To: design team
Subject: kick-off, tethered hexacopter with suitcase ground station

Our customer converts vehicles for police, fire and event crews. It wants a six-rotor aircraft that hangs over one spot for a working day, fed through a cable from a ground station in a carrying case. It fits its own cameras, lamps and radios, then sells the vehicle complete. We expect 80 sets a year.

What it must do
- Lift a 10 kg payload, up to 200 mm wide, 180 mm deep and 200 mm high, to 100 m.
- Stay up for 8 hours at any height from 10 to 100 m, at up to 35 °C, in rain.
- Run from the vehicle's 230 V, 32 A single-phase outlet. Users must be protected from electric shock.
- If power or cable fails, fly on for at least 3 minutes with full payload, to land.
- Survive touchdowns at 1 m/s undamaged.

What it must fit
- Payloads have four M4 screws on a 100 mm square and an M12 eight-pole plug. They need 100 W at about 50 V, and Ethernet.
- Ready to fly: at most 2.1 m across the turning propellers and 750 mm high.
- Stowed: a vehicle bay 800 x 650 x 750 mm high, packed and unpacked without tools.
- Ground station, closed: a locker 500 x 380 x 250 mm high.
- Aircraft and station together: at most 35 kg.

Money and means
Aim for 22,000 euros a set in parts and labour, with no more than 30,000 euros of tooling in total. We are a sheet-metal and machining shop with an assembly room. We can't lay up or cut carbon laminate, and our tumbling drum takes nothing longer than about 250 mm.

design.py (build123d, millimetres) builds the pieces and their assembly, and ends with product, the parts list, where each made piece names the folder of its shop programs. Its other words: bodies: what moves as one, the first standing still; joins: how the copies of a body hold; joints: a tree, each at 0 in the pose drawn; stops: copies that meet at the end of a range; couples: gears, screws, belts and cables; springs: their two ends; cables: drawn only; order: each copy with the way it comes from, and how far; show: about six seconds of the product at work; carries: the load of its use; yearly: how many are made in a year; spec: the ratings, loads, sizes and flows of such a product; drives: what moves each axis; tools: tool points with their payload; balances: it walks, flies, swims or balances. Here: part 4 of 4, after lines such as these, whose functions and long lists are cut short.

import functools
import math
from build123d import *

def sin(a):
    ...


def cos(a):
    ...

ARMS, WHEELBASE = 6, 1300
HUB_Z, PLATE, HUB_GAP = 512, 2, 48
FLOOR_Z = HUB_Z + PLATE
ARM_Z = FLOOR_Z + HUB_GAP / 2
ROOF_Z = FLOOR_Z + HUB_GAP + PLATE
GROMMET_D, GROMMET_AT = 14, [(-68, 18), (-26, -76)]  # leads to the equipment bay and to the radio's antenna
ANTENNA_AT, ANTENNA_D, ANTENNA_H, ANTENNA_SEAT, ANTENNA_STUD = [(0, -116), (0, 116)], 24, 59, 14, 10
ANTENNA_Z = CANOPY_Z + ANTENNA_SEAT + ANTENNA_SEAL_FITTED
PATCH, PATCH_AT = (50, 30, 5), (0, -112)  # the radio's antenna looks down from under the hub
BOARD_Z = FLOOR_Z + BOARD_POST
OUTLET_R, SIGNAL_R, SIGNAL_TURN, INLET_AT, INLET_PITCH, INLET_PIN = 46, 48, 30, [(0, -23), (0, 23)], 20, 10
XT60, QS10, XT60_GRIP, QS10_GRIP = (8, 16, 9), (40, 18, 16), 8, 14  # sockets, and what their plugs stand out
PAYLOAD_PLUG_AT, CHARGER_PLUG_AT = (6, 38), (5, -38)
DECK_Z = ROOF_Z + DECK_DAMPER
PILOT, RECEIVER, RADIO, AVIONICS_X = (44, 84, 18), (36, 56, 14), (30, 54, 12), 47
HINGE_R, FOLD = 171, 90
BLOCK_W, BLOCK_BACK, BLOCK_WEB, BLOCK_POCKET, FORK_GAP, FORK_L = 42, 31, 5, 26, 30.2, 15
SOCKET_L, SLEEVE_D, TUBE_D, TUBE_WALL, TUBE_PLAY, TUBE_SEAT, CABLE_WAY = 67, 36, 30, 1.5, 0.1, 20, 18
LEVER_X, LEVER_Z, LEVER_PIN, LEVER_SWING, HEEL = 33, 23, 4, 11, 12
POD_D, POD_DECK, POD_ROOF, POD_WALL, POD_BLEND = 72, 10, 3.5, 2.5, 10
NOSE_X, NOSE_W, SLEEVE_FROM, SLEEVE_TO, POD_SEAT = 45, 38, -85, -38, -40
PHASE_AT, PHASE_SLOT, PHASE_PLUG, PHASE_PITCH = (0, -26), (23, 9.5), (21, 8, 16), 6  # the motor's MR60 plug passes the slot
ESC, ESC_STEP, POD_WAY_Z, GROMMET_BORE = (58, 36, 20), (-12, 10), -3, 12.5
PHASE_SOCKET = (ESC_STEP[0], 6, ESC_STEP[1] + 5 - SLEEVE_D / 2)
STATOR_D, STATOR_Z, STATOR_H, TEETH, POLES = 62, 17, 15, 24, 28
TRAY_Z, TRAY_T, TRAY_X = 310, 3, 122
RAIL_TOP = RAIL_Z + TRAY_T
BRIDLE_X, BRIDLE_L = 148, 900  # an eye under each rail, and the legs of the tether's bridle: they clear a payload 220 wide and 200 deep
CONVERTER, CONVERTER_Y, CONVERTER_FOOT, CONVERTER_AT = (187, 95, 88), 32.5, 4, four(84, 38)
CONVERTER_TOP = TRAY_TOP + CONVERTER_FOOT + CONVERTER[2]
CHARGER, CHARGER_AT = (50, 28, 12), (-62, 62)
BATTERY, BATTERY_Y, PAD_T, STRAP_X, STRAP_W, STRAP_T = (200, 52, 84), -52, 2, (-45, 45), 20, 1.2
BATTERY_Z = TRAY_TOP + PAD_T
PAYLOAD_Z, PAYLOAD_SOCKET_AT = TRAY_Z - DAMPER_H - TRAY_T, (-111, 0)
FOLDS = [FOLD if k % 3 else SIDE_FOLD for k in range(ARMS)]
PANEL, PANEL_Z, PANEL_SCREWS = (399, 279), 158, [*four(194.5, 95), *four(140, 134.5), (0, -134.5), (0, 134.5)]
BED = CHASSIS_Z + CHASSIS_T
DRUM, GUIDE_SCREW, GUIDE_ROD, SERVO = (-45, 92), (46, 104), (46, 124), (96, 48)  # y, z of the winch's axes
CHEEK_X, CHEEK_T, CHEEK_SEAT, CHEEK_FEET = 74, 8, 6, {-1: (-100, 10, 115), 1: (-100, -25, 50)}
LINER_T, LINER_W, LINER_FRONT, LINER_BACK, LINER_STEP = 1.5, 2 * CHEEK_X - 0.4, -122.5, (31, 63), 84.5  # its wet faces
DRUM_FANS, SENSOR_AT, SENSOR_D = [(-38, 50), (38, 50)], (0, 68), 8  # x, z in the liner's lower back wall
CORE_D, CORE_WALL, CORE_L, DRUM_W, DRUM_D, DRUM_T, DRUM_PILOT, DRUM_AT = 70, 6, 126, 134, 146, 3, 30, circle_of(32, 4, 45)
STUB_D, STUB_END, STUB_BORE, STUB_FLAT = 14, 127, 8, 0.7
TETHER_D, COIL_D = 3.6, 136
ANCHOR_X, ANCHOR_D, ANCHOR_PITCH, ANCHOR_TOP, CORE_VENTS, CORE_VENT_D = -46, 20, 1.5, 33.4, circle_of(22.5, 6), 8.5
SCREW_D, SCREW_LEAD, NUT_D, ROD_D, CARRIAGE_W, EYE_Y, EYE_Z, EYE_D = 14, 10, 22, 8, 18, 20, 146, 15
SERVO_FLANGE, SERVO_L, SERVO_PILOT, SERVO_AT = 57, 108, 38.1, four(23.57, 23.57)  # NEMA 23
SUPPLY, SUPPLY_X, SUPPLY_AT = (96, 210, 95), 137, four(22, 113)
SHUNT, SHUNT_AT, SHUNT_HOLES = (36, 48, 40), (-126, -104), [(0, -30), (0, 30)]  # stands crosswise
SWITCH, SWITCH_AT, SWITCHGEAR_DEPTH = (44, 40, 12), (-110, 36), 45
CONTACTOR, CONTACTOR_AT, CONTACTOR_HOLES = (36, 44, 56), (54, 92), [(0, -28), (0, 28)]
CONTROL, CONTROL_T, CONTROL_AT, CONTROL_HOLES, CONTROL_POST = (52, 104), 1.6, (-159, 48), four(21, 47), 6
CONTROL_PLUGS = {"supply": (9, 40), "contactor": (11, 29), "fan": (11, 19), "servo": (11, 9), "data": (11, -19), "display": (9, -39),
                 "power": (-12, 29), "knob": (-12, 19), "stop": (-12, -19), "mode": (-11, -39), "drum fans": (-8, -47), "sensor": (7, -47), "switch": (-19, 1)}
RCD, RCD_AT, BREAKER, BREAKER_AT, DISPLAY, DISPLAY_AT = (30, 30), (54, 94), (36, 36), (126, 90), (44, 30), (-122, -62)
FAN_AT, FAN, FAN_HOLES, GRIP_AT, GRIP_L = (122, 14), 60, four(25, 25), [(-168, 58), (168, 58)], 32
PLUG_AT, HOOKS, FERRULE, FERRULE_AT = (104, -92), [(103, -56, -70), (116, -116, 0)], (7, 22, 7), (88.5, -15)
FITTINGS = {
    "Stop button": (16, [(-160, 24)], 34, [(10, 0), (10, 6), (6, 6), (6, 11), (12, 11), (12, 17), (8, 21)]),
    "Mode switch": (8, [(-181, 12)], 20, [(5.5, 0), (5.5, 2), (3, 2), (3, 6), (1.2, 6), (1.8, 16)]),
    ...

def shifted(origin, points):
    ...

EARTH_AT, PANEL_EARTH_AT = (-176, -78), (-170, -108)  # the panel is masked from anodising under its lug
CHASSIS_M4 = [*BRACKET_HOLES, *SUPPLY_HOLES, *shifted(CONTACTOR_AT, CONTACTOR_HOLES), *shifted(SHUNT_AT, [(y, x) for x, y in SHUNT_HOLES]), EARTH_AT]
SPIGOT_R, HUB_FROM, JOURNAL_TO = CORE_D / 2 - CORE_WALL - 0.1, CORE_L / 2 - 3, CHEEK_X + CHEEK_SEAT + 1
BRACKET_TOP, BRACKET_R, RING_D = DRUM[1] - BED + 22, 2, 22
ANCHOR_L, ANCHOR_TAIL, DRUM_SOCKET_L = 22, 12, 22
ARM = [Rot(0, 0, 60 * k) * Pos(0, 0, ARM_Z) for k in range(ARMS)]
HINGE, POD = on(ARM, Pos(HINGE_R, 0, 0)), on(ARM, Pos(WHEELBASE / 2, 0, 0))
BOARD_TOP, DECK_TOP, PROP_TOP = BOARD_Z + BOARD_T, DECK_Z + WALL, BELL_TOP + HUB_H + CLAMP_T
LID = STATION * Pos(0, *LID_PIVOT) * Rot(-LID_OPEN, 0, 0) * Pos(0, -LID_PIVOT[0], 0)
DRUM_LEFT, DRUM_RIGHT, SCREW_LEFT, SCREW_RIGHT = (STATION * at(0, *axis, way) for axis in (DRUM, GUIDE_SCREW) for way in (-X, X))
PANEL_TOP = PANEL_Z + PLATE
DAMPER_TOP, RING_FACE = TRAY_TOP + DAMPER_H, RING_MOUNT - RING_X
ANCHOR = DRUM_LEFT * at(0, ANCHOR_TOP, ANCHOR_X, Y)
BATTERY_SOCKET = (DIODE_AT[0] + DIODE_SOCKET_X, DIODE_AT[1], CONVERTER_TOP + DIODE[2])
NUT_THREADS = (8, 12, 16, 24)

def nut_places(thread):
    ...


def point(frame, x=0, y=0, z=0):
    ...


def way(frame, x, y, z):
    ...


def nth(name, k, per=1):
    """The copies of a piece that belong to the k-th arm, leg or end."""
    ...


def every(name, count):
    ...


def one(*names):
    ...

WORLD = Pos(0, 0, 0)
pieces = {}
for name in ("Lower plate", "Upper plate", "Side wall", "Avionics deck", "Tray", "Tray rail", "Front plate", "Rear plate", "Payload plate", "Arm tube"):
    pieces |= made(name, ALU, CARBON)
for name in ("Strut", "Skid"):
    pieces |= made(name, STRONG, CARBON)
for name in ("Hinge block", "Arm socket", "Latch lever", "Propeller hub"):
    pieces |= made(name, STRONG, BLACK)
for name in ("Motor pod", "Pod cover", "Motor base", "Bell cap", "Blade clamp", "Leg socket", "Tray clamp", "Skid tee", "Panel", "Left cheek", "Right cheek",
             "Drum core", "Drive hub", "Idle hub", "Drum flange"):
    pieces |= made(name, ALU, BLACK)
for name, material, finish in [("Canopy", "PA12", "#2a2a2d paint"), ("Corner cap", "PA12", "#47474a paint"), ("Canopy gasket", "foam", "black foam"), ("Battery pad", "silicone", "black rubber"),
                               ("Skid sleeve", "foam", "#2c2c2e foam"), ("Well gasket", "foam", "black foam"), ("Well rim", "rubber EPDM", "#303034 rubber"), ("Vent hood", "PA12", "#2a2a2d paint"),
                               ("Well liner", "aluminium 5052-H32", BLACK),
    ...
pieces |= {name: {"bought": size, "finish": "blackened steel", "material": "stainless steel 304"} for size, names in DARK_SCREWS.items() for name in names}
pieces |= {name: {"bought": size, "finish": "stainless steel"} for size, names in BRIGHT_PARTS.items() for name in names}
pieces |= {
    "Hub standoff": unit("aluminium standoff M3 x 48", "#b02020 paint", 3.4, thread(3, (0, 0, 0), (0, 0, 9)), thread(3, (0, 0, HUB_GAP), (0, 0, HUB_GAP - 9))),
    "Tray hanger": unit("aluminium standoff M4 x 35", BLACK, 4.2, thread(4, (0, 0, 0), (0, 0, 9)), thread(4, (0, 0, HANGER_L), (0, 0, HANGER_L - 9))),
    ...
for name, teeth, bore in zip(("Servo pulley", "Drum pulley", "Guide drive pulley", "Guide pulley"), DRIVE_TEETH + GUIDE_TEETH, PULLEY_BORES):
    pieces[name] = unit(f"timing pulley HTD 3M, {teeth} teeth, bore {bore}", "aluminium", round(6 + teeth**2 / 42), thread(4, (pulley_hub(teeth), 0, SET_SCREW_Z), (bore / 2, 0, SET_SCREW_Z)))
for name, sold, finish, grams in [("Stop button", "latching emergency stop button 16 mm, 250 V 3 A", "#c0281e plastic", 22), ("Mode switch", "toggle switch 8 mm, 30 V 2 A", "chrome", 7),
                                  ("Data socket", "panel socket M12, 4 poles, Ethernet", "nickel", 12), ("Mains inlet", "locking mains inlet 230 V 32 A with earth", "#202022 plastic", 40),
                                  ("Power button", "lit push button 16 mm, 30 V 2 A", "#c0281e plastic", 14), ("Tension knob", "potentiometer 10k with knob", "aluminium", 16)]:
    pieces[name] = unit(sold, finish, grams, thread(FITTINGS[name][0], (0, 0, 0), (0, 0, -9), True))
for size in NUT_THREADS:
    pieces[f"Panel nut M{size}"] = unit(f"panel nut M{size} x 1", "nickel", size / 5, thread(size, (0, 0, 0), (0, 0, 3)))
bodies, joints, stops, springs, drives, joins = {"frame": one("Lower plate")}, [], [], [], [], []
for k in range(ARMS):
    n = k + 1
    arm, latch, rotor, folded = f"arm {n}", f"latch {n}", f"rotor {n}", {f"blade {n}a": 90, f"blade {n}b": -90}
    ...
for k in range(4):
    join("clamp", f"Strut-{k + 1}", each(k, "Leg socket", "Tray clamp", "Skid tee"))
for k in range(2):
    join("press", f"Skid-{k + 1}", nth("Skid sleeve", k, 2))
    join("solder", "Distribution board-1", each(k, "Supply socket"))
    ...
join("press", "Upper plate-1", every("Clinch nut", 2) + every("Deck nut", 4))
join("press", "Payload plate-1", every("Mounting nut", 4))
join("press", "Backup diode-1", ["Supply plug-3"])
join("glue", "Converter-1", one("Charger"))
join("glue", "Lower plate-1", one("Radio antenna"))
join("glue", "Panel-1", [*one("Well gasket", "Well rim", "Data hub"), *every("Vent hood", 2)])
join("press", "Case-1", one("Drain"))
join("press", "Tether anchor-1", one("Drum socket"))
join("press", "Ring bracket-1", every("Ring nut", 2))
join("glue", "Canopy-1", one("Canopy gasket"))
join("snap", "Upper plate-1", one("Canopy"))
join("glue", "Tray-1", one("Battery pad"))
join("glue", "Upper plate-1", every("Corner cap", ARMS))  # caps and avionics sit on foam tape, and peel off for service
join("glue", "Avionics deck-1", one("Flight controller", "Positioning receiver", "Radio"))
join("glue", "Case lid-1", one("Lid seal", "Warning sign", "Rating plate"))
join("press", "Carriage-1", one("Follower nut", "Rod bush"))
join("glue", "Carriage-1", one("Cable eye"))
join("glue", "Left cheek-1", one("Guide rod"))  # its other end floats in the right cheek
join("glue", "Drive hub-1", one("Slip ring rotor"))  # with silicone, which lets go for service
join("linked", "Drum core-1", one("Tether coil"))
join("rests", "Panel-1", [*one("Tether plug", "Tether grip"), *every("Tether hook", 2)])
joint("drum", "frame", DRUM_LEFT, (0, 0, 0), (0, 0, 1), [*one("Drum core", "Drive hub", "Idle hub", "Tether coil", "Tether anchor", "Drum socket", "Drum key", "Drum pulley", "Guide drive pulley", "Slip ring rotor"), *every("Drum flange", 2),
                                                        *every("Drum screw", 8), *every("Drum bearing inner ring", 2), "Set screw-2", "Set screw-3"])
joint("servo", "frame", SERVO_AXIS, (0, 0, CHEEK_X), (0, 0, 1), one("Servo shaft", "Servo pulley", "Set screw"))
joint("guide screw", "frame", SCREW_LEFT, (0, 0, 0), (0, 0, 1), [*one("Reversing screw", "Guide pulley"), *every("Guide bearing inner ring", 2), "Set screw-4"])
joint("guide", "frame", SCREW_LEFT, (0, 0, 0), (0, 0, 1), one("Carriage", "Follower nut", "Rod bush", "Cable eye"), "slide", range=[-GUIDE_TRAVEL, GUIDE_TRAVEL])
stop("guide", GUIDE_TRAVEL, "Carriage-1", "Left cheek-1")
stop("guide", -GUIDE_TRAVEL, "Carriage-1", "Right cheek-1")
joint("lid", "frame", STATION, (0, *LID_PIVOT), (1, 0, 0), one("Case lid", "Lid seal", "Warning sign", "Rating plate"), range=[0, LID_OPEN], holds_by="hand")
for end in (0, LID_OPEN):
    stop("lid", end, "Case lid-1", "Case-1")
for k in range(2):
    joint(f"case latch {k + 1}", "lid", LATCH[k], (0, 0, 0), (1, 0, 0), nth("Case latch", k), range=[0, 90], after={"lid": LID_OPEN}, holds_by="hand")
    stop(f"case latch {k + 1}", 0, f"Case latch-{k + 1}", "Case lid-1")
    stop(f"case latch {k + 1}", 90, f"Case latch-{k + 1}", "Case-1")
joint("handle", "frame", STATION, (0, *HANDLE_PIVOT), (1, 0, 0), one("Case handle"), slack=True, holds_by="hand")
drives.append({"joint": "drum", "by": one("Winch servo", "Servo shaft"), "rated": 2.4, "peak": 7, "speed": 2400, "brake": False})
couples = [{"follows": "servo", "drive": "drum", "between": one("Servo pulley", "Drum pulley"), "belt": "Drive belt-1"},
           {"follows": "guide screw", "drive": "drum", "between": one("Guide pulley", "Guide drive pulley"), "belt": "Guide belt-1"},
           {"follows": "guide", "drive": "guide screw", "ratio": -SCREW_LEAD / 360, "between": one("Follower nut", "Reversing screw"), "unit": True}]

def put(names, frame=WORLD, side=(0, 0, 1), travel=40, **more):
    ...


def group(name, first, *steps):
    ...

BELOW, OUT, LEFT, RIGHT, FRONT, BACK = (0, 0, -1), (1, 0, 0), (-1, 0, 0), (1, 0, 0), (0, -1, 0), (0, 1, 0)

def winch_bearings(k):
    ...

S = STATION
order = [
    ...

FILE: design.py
    group("drum", "Drum core-1", put("Drive hub-1", S, LEFT), put("Idle hub-1", S, RIGHT), put("Drum flange-1", S, LEFT, 70), put("Drum flange-2", S, RIGHT),
          put(nth("Drum screw", 0, 4), S, LEFT), put(nth("Drum screw", 1, 4), S, RIGHT), put("@anchor", ANCHOR, travel=50), {"put": one("Tether coil"), "in_place": "wound"}),
    group("carriage", "Carriage-1", put("Rod bush-1", S, RIGHT), put("Cable eye-1")),
    group("guide", one("Reversing screw", "Follower nut"), put("@carriage", S, RIGHT, 100), put("Guide rod-1", S, RIGHT, 100)),
    group("right cheek", "Right cheek-1", *winch_bearings(1)),
    group("winch", "Left cheek-1", *winch_bearings(0), put(one("Winch servo", "Servo shaft"), S, RIGHT, 50), put(every("Servo screw", 4), S, LEFT), put("@drum", S, RIGHT, 70),
          put("@guide", S, RIGHT, 70), put("@right cheek", S, RIGHT), put("Drum key-1", S, BACK, 8), put(one("Servo pulley", "Drum pulley"), S, LEFT, 50), put(one("Guide drive pulley", "Guide pulley"), S, LEFT),
          put(every("Set screw", 4), S, BACK, 14), {"put": one("Drive belt", "Guide belt"), "in_place": "wound"}),  # the belts are endless, and slide on over the large pulleys
    group("ring bracket", "Ring bracket-1", put(every("Ring nut", 2), S, RIGHT, 10), put(every("Ring mount", 2), S, LEFT, 10)),
    group("liner", "Well liner-1", put("Coil sensor-1", S, FRONT, 30), put("Sensor nut-1", S, BACK, 30), put(every("Drum fan", 2), S, BACK), put(every("Drum fan screw", 8), S, FRONT, 15)),
    group("chassis", "Chassis-1", put("@ring bracket"), put(one("High-voltage supply", "Contactor", "Brake shunt", "Earth lug")), put(every("Unit screw", len(CHASSIS_M4)), travel=110),
          put("@liner", travel=120), put(every("Liner screw", 4)), put("@winch", travel=150), put(every("Cheek screw", 6), side=BELOW), put(one("Slip ring", "Slip ring rotor"), S, LEFT),
          put(every("Ring screw", 2), S, LEFT), put(every("Control post", 4)),
          put("Control board-1"), put(every("Control screw", 4))),
    group("panel", "Panel-1", put([f"{name}-{i + 1}" for name, fit in FITTINGS.items() for i in range(len(fit[1]))]),
          put([copy for size in NUT_THREADS for copy in every(f"Panel nut M{size}", len(nut_places(size)))], side=BELOW),
          put(one("Residual-current switch", "Breaker", "Display", "Fan"), side=BELOW), put(every("Switchgear screw", 6)), put("Fan guard-1"), put(every("Fan screw", 4)),
          put(every("Panel grip", 2)), put(every("Grip screw", 4), side=BELOW), put("Earth screw-1"), put("Earth lug-2", side=BELOW), put("Earth nut-1", side=BELOW),
          put(one("Well gasket", "Data hub"), side=BELOW), put(["Well rim-1", *every("Vent hood", 2)])),
    put([*one("Case", "Case lid", "Case handle"), *every("Case latch", 2)], S, RIGHT, 100), put(one("Lid seal", "Warning sign", "Rating plate"), LID, BELOW),
    put("@chassis", travel=170), put(every("Chassis screw", 4)), put("Drain-1", side=BELOW, travel=20), put("@panel", travel=70), put(every("Panel screw", len(PANEL_SCREWS))),
    put([*one("Tether plug", "Tether grip"), *every("Tether hook", 2)]),
]

# Supply rails, and what hangs on them:
#   230 V 27 A   inlet > residual-current switch > 32 A breaker > contactor > high-voltage supply, in single cores of 4 mm2; earth from the inlet to a stud each on chassis and panel
#   230 V 1.5 A  the contactor's input terminals > the supply's auxiliary input
#   800 V 6.9 A  high-voltage supply > slip ring > drum socket > anchor > tether (6.2 ohm) > its plug, which goes into the aircraft's converter
#   48 V 6 A     the supply's auxiliary output > control board and winch servo (own driver and encoder, 4.2 A; RS-485 from the control board);
#                the brake shunt lies across the servo's terminals, and burns the 100 W at most that a climb feeds back
#   48 V 0.6 A   control board > stop button > contactor coil and the servo's enable: the button cuts tether and winch, and the aircraft lands on its battery;
#                control board > panel fan, two drum fans, data hub
#   5 V 0.5 A    control board > display, tension knob, mode switch, power button, coil sensor
#   50 V 100 A   converter > 6 AWG, QS10 > distribution board > XT60, 14 AWG > six speed controllers (15 A, 50 A peak) > MR60, three phases each;
#                neither converter nor battery takes current back, so the controllers stop braking at 54 V and let their rotors coast
#   44 V 180 A   battery (175 A fuse) > QS10 > backup diode > 6 AWG, QS10 > distribution board. The diode lets no current into the battery, and opens when the bus sags below it:
#                in a gust, or to land (105 A for nearly four minutes with full payload). Battery, fuse, diode and plugs bear the six motors' peak of 300 A for 10 s
#   50 V 1 A     distribution board (2 A fuse) > charger > the battery's balance plug and thermistor; it reports cells and heat over CAN
#   50 V 2.5 A   distribution board (3 A fuse) > payload socket
#   5 V 3 A      distribution board > flight controller > receiver (two antenna leads) and radio (one); CAN from there through the board to each speed controller
# Power: 5,500 W less 290 in the tether and 3 % in the converter fill its 5,000 W. Hovering with 10 kg at 100 m against the winch's 15 N takes 4,450 W, and 200 W for payload, charger and avionics.
# Data: seven sockets > data hub > the supply's modem > the tether's two cores > the converter's modem > flight controller and payload socket. The radio stands in when the tether is dead.
# The control board limits the pull to 15 N, and tells the aircraft through the supply's modem to stop climbing at 100 m paid out; 10 m stay on the drum, ahead of the anchor.
# Air: the panel fan draws the supply's 440 W straight out of its duct, 45 m3/h at 30 K, fed by the right hood; the drum fans take cool air from the left hood and blow it out through the well.
# The wound tether loses up to 300 W, and two fans blow round it. Supply and converter report volts and amperes, from which the control board has the cores' resistance, and so the coil's mean heat.
# At a mean of 125 C, or at 95 C on the coil's skin, the aircraft is told to climb or land; the coil's middle stays under 200 C.
# Signal leads, the 48 V and 800 V leads and the antennas' coaxial leads have two or more cores in one sheath, drawn as one
cables = []


def knots(body, frame, first, points, last):
    """Points of a cable on one body; it leaves the first along first, and reaches the last along last."""
    p = [Vector(*q) for q in points]
    ways = [Vector(*first), *((b - a).normalized() + (c - b).normalized() for a, b, c in zip(p, p[1:], p[2:])), Vector(*last)]
    return [[body, point(frame, *q), way(frame, *v)] for q, v in zip(p, ways)]


def cable(d, colour, *runs):
    cables.append({"d": d, "finish": f"{colour} plastic", "through": [knot for run in runs for knot in run]})


def lead(d, colour, frame, first, points, last, body="frame"):
    cable(d, colour, knots(body, frame, first, points, last))


ABOVE, PLUG_TOP, ESC_FACE = (0, 0, 1), BOARD_TOP + XT60[2] + XT60_GRIP - ARM_Z, WHEELBASE / 2 - ESC[0] / 2
for k in range(ARMS):
    arm = f"arm {k + 1}"
    signal = (SIGNAL_R * cos(SIGNAL_TURN), SIGNAL_R * sin(SIGNAL_TURN), BOARD_TOP - ARM_Z)
    bight = [(OUTLET_R, 3.6, PLUG_TOP), (58, 6, 16), (72, 18, 2), (90, 38, -12), (112, 38, -14), (124, 14, -8)]  # 40 mm of slack, of which folding takes 30
    for d, colour, y, z, slack in [(3.5, "red", 3.6, -1, bight), (3.5, "black", -3.6, -1, [(u, -v, w) for u, v, w in bight]),
                                   (4, "grey", 0, -6, [signal, (46, 25, 4), (60, 22, 18), (76, 6, 14), (88, -16, 8), (108, -24, 10), (124, -8, 2)])]:
        cable(d, colour, knots("frame", ARM[k], ABOVE, [*slack, (142, y, z), (HINGE_R - BLOCK_WEB, y, z)], OUT),
              knots(arm, ARM[k], OUT, [(HINGE_R + TUBE_SEAT + 4, y, z), (WHEELBASE / 2 + POD_SEAT - 4, y, z), (ESC_FACE, y, z)], OUT))
    for i in (-1, 0, 1):  # the motor's leads lie in a half turn, and let the cover drop 40 mm
        x, y, z = PHASE_SOCKET[0] + PHASE_PLUG[2], PHASE_SOCKET[1] + PHASE_PITCH * i, PHASE_SOCKET[2] + 1.5 + 2.8 * i
        r, drop = (y - PHASE_AT[1]) / 2, (PHASE_AT[0] + 3 * i - 5, PHASE_AT[1])
        lead(2.6, "black", POD[k], BELOW, [(*drop, STATOR_Z - 2), (*drop, POD_DECK - 2), (x + 4, PHASE_AT[1], z), (x + 4 + r, y - r, z), (x + 4, y, PHASE_SOCKET[2]), (x, y, PHASE_SOCKET[2])], LEFT, arm)
INLET_END, PILOT_Z, SMALL_Z = BOARD_Z - QS10[2] - QS10_GRIP, DECK_TOP + PILOT[2] / 2, DECK_TOP + RADIO[2] / 2
BATTERY_TOP = BATTERY_Z + BATTERY[2]
for side in (1, -1):  # both poles run in black sleeving
    pole, (x, y, z) = INLET_PITCH / 2 * side, BATTERY_SOCKET
    lead(8.5, "black", WORLD, ABOVE, [(pole + 52, CONVERTER_Y, CONVERTER_TOP), (pole, INLET_AT[1][1], INLET_END)], ABOVE)
    lead(8.5, "black", WORLD, ABOVE, [(pole - 7, y, z), (pole, INLET_AT[0][1], INLET_END)], ABOVE)
    lead(8.5, "black", WORLD, ABOVE, [(pole + x - 24, BATTERY_Y, BATTERY_TOP), (pole + x - 22, BATTERY_Y, z + QS10_GRIP), (pole + x - 11, (BATTERY_Y + y) / 2, z + QS10_GRIP + 34), (pole + x, y, z + QS10_GRIP)], BELOW)


def through_floor(i, dx, dy):
    x, y = GROMMET_AT[i]
    return [(x + dx, y + dy, FLOOR_Z + 4), (x + dx, y + dy, HUB_Z - 4)]


BAY_END, SOCKET_TOP = -CONVERTER[0] / 2 - 5, TRAY_Z + FITTINGS["Data socket"][2]
lead(3, "black", WORLD, ABOVE, [(*PAYLOAD_PLUG_AT, BOARD_TOP), (-8, 32, ROOF_Z - 18), (-50, 22, ROOF_Z - 18), *through_floor(0, 0, 2.2), (BAY_END + 8, 4, CONVERTER_TOP + 40), (BAY_END, -2, CONVERTER_TOP),
                              (BAY_END, -2, RAIL_TOP), (PAYLOAD_SOCKET_AT[0], -2, SOCKET_TOP)], BELOW)
lead(3, "black", WORLD, ABOVE, [(BAY_END + 14, 2, CONVERTER_TOP), (BAY_END + 7, 6, CONVERTER_TOP + 12), (BAY_END, 2, CONVERTER_TOP), (BAY_END, 2, RAIL_TOP), (PAYLOAD_SOCKET_AT[0], 2, SOCKET_TOP)], BELOW)
lead(3, "black", WORLD, ABOVE, [(*CHARGER_PLUG_AT, BOARD_TOP), (-8, -28, ROOF_Z - 16), (-50, 8, ROOF_Z - 16), *through_floor(0, 2, -1.2), (-52, 36, CONVERTER_TOP + 50), (-50, CHARGER_AT[1], CONVERTER_TOP + CHARGER[2])], BELOW)
lead(4, "black", WORLD, ABOVE, [(-80, CHARGER_AT[1], CONVERTER_TOP + CHARGER[2]), (-88, 40, CONVERTER_TOP + 34), (-96, -30, CONVERTER_TOP + 26), (-96, BATTERY_Y, BATTERY_TOP)], BELOW)
lead(3, "black", WORLD, FRONT, [(-9, 1 - PILOT[1] / 2, PILOT_Z), (-12, -51, DECK_TOP + 2), (-18, -48, ROOF_Z - 4), (-54, 4, ROOF_Z - 10), *through_floor(0, -2, -1.2), (-78, 30, CONVERTER_TOP + 50), (-84, 40, CONVERTER_TOP)], BELOW)
lead(2, "black", WORLD, FRONT, [(-54, 1 - RADIO[1] / 2, SMALL_Z), (-46, -48, SMALL_Z + 1), (-32, -63, DECK_Z), (-28, -66, ROOF_Z - 6), *through_floor(1, 0, 0), (-22, -84, HUB_Z - 9),
                                (-16, PATCH_AT[1] + PATCH[1] / 2, HUB_Z - PATCH[2] / 2)], FRONT)
for side, colour in ((1, "grey"), (-1, "red")):
    lead(3, colour, WORLD, ABOVE, [(2.5 * side, 0, BOARD_TOP), (5 * side, -24, ROOF_Z - 13), (9 * side, -52, DECK_Z), (9 * side, -PILOT[1] / 2 + 1, PILOT_Z)], BACK)
for side, size in ((1, RECEIVER), (-1, RADIO)):
    lead(2.5, "grey", WORLD, BACK, [(9 * side, PILOT[1] / 2 - 1, PILOT_Z), (25 * side, 54, SMALL_Z + 2), (40 * side, size[1] / 2 - 1, SMALL_Z)], FRONT)
for x, y in ANTENNA_AT:  # each lead lies in a loop on the upper plate: the canopy lifts 150 mm, and the plugs are reached on the receiver
    side = math.copysign(1, y)
    loop = [(-7, 112, 2.4), (-30, 98, 3), (-46, 80, 3), (-30, 66, 3), (8, 74, 4), (28, 90, 4), (48, 80, 8), (54, 58, 15)]
    lead(2, "black", WORLD, BELOW, [(x, y, ANTENNA_Z - 9), *[(u, side * v, ROOF_Z + w) for u, v, w in loop], (54, side * (RECEIVER[1] / 2 - 1), SMALL_Z)], (0, -side, 0))


def under(name, i=0):
    return (*FITTINGS[name][1][i], PANEL_TOP - FITTINGS[name][2])


def header(name):
    return (*shifted(CONTROL_AT, [CONTROL_PLUGS[name]])[0], BED + CONTROL_POST + CONTROL_T)


SUPPLY_LEFT, SERVO_TOP, CONTACTOR_TOP, SWITCH_Z = SUPPLY_X - SUPPLY[0] / 2, SERVO[1] + SERVO_FLANGE / 2, BED + CONTACTOR[2], PANEL_Z - SWITCH[2] / 2
GRIP_ENDS = [(FERRULE_AT[0], FERRULE_AT[1] + side * (FERRULE[1] / 2 + 1), PANEL_TOP + FERRULE[2] / 2) for side in (1, -1)]
INLET_X, INLET_Y = FITTINGS["Mains inlet"][1][0]


def lane(y, z):
    """The way from left to right over the left cheek's low leg. It is open above and lies inside the chassis' outline, so chassis and panel go in wired."""
    return [(-122, y, z), (-CHEEK_X - CHEEK_T, y, z), (-62, y, z)]


def service_loop(k):
    """170 mm of slack or more in the k-th lead from the chassis to the panel: the panel is propped up 150 mm, and a hand reaches the plugs."""
    x = -191 + 3.5 * k
    return [(x, 96, 56), (x, 114, 74), (x, 96, 92), (x, 24, 90), (x, 6, 102), (x, 24, 114)]


def coiled(r, z, turns, start):
    """A loose coil over the well, clockwise from an angle."""
    return [(52 + r * cos(start - 90 * k), -80 + r * sin(start - 90 * k), z + 0.9 * k) for k in range(round(4 * turns) + 1)]


for k, colour in enumerate(("brown", "blue")):
    z, y = 134 + 5 * k, 104 + 6 * k
    lead(4.2, colour, S, LEFT, [(INLET_X - 11, INLET_Y, z), (-147, 14, z), (-147, 100, z), *lane(123, z), (0, 121, z), (RCD_AT[0] - RCD[0] / 2, 110, z)], RIGHT)
    lead(4.2, colour, S, RIGHT, [(RCD_AT[0] + RCD[0] / 2, y, 130), (BREAKER_AT[0] - BREAKER[0] / 2, y, 130)], RIGHT)
    lead(4.2, colour, S, BACK, [(128 + 8 * k, BREAKER_AT[1] + 28, 128), (142 + 6 * k, 132, 112), (166 + 5 * k, 126, 66), (138, 122, 34 - 5 * k), (100, 121 + 4 * k, 46), (76, 120 + 4 * k, 80),
                                (60 - 12 * k, 110, 88), (60 - 12 * k, 98, CONTACTOR_TOP)], BELOW)  # with 160 mm of slack
    for z in (30, 56):
        lead(4.2, colour, S, RIGHT, [(CONTACTOR_AT[0] + CONTACTOR[0] / 2, y - 18, z), (SUPPLY_LEFT, y - 18, z)], RIGHT)
lead(4.2, "#6aa02a", S, BELOW, [(INLET_X - 7, INLET_Y - 3, under("Mains inlet")[2]), (-144, -16, 120), (-160, -60, 122), (-172, -110, 104), (-186, -96, 70), (-188, -40, 58), (-184, -24, 40), (-174, -58, 42),
                                (EARTH_AT[0] + 12, EARTH_AT[1], BED + 6)], BELOW)
lead(4.2, "#6aa02a", S, BELOW, [(INLET_X - 7, INLET_Y + 2, under("Mains inlet")[2]), (-146, -10, 116), (-152, -56, 126), (-157, -94, 132), (PANEL_EARTH_AT[0] + 12, PANEL_EARTH_AT[1], PANEL_Z - 6)], ABOVE)
lead(4, "orange", S, LEFT, [(SUPPLY_LEFT, 100, 100), (40, 118, 100), *lane(123, 100)[::-1], (-138, 104, 100), (-142, 20, 80), (-166, -14, 90), (-RING_FACE - 28, DRUM[0] + RING_D / 2, DRUM[1])], FRONT)
lead(4, "orange", DRUM_LEFT, BELOW, [(0, 0, STUB_END - 8), (0, 0, HUB_FROM), (12, 14, 30), (-12, 12, 0), (0, -18, ANCHOR_X + 22), (0, -25, ANCHOR_X + 11),
                                     (0, ANCHOR_TOP + 8 - ANCHOR_L - DRUM_SOCKET_L, ANCHOR_X)], BACK, "drum")
lead(TETHER_D, "#b8ac38", DRUM_LEFT, BACK, [(0, ANCHOR_TOP - 7.5, ANCHOR_X), (11, CORE_D / 2, ANCHOR_X)], RIGHT, "drum")
cable(TETHER_D, "#6f9a5a", knots("guide", S, ABOVE, [(0, EYE_Y, DRUM[1]), (0, EYE_Y, PANEL_TOP), (-8, EYE_Y + 3, PANEL_TOP + 24)], (-1, 0.4, 1)),
      knots("frame", S, (-1, 0.7, -0.1), [(-34, 40, 191), (-52, 80, 180), (-18, 124, 176), (24, 96, 174), (64, 40, 170), GRIP_ENDS[0]], FRONT),
      knots("frame", S, FRONT, [GRIP_ENDS[1], (90, -54, 169), *coiled(40, 170, 3.75, 0), (80, -70, 178), (*PLUG_AT, PANEL_TOP + 9.5)], RIGHT))
# The grip's bridle takes the tether's pull round the payload to the aircraft's two eyes; the metre beyond the grip runs up one leg to the converter, without pull.
for k, (x, y, turn) in enumerate(HOOKS):
    r = 30 + 4 * k
    lead(1.5, "grey", S, FRONT, [(FERRULE_AT[0] + 2 - 4 * k, *GRIP_ENDS[1][1:]), (86, -54, 168), *coiled(r, 169, math.floor((BRIDLE_L - 120) / (math.pi * r / 2)) / 4, 0),
                                 (x - 21 * cos(turn), y - 21 * sin(turn), PANEL_TOP + 4)], BELOW)
lead(5, "red", S, LEFT, [(SUPPLY_LEFT, 80, 94), (26, 82, 94), (8, 84, SERVO_TOP)], BELOW)
lead(4, "red", S, ABOVE, [(-44, 116, SERVO_TOP), (-62, 122, 90), (-88, 122, 90), (-112, 122, 62), (-114, 112, 24), (-114, 80, 18), (-114, SHUNT_AT[1] + SHUNT[0] / 2, 22)], FRONT)
for d, colour, name, y, z, run, last in [
        (3, "red", "supply", 112, 106, [(40, 106, 106), (SUPPLY_LEFT, 92, 104)], RIGHT), (2.5, "grey", "data", 108, 106, [(40, 98, 104), (SUPPLY_LEFT, 86, 102)], RIGHT),
        (2.5, "blue", "contactor", 112, 96, [(28, 92, 88), (44, 80, CONTACTOR_TOP)], BELOW), (3, "grey", "servo", 108, 92, [(-40, 102, SERVO_TOP)], BELOW),
        (2.5, "grey", "sensor", 100, 92, [(-20, 76, 86), (-4, 63, 74), (SENSOR_AT[0], LINER_BACK[0] + 22, SENSOR_AT[1])], FRONT),
        *[(2, "blue", "drum fans", 94 + 3 * k, 90, [(x - 8, 74, 82), (x - 6, 62.5, 74), (x, LINER_BACK[0] + LINER_T + 25, hub + 8)], FRONT) for k, (x, hub) in enumerate(DRUM_FANS)]]:
    x0, y0, z0 = header(name)
    lead(d, colour, S, ABOVE, [(x0, y0, z0), (x0 + 2, y0 + 6, 46), (-140, y - 10, z - 16), *lane(y, z), *run], last)
TO_RIGHT = [(-160, 104, 122), *lane(126, 144), (66, 125, 144), (87, 100, 146), (87, 62, 146)]

for k, (d, colour, name, run, last) in enumerate([
        (2, "grey", "mode", [under("Mode switch")], ABOVE), (3, "grey", "display", [(-172, 40, 120), (-152, 0, 126), (-136, -46, 132), (-128, -62, PANEL_Z - 14)], ABOVE),
        (3, "blue", "stop", [(-170, 36, 116), under("Stop button")], ABOVE), (2.5, "blue", "fan", [*TO_RIGHT, (104, FAN_AT[1] + FAN / 2, 146)], FRONT),
        (2.5, "grey", "knob", [*[(x, y, z - 3) for x, y, z in TO_RIGHT], (87, 20, 138), (88, -20, 132), (112, -46, 126), under("Tension knob")], ABOVE),
        (2.5, "grey", "power", [(-156, 96, 116), *lane(114, 116), (-24, 106, 116), under("Power button")], ABOVE),
        (2.5, "red", "switch", [(-156, 44, 146), (SWITCH_AT[0] - SWITCH[0] / 2, 48, SWITCH_Z)], RIGHT)]):
    x0, y0, z0 = header(name)
    lead(d, colour, S, ABOVE, [(x0, y0, z0), (x0 - 2, y0 + 6, 44), *service_loop(k)[:5 if name == "mode" else 6], *run], last)
lead(2.5, "grey", S, LEFT, [(SUPPLY_LEFT, 74, 102), (40, 90, 108), *lane(118, 110)[::-1], (-150, 96, 70), (-158, 60, 52), *service_loop(7), (-154, 48, 144), (SWITCH_AT[0] - SWITCH[0] / 2, 52, SWITCH_Z)], RIGHT)
for k, (x, y) in enumerate(FITTINGS["Data socket"][1]):
    port, z = (SWITCH_AT[0] - SWITCH[0] / 2, 20 + 3 * k, SWITCH_Z), PANEL_Z - 11.5
    if y < 0:
        run = [port, (-143, 8, SWITCH_Z - 2), *([*([(-152, -36, z)] if y < -50 else []), (-159 + 2.6 * k, y + 12, z), (x + 5, y, z)] if x < -150 else [(-148, -40, z), (-146, -96, z), (x - 5, y, z)])]
        lead(2.5, "grey", S, LEFT, run, LEFT if x < -150 else RIGHT)
    else:
        back = (SWITCH_AT[0] - 10 + 20 * (x > -CHEEK_X), SWITCH_AT[1] + SWITCH[1] / 2, SWITCH_Z)
        lead(2.5, "grey", S, BACK, [back, (-88, y, z), (x - 5, y, z)] if x > -CHEEK_X else [back, (x + 5, y, z)], RIGHT if x > -CHEEK_X else LEFT)


def all_of(name, value):
    return {name.format(k + 1): value for k in range(ARMS)}


def unlocked(share):
    return all_of("latch {}", LEVER_SWING * share) | all_of("blade {}a", 90 * share) | all_of("blade {}b", -90 * share)


product = {
    "name": "Tethered hexacopter with winch station",
    "yearly": 80,
    "pieces": pieces, "bodies": bodies, "joins": joins, "joints": joints, "stops": stops, "springs": springs, "couples": couples, "drives": drives, "cables": cables, "order": order,
    "tools": [{"on": "Payload plate-1", "at": [0, 0, PAYLOAD_Z], "payload_kg": 10}],
    "carries": [{"on": one("Payload plate"), "newtons": 100}],
    "balances": True,
    "show": [{"move": all_of("rotor {}", 360), "seconds": 0.8}, {"move": all_of("rotor {}", 2160) | {"drum": 5400}, "seconds": 2.2, "steady": True},
             {"move": all_of("rotor {}", 2880) | {"drum": 0}, "seconds": 1.2}, {"move": unlocked(1), "seconds": 0.5}, {"move": {f"arm {k + 1}": fold for k, fold in enumerate(FOLDS)}, "seconds": 0.9},
             {"move": all_of("arm {}", 0), "seconds": 0.9}, {"move": unlocked(0), "seconds": 0.5}],
    "spec": {"grams": 27500, "volts": 230, "watts": 6200,  # the loads: a rotor's full thrust, and half the empty aircraft's spare thrust on a leg of the bridle
             "loads": [{"on": "Bell cap-2", "newtons": 110, "way": [0, 0, 1]}, {"on": "Tether eye-1", "newtons": 260, "way": [0, 0, -1]}]},
}
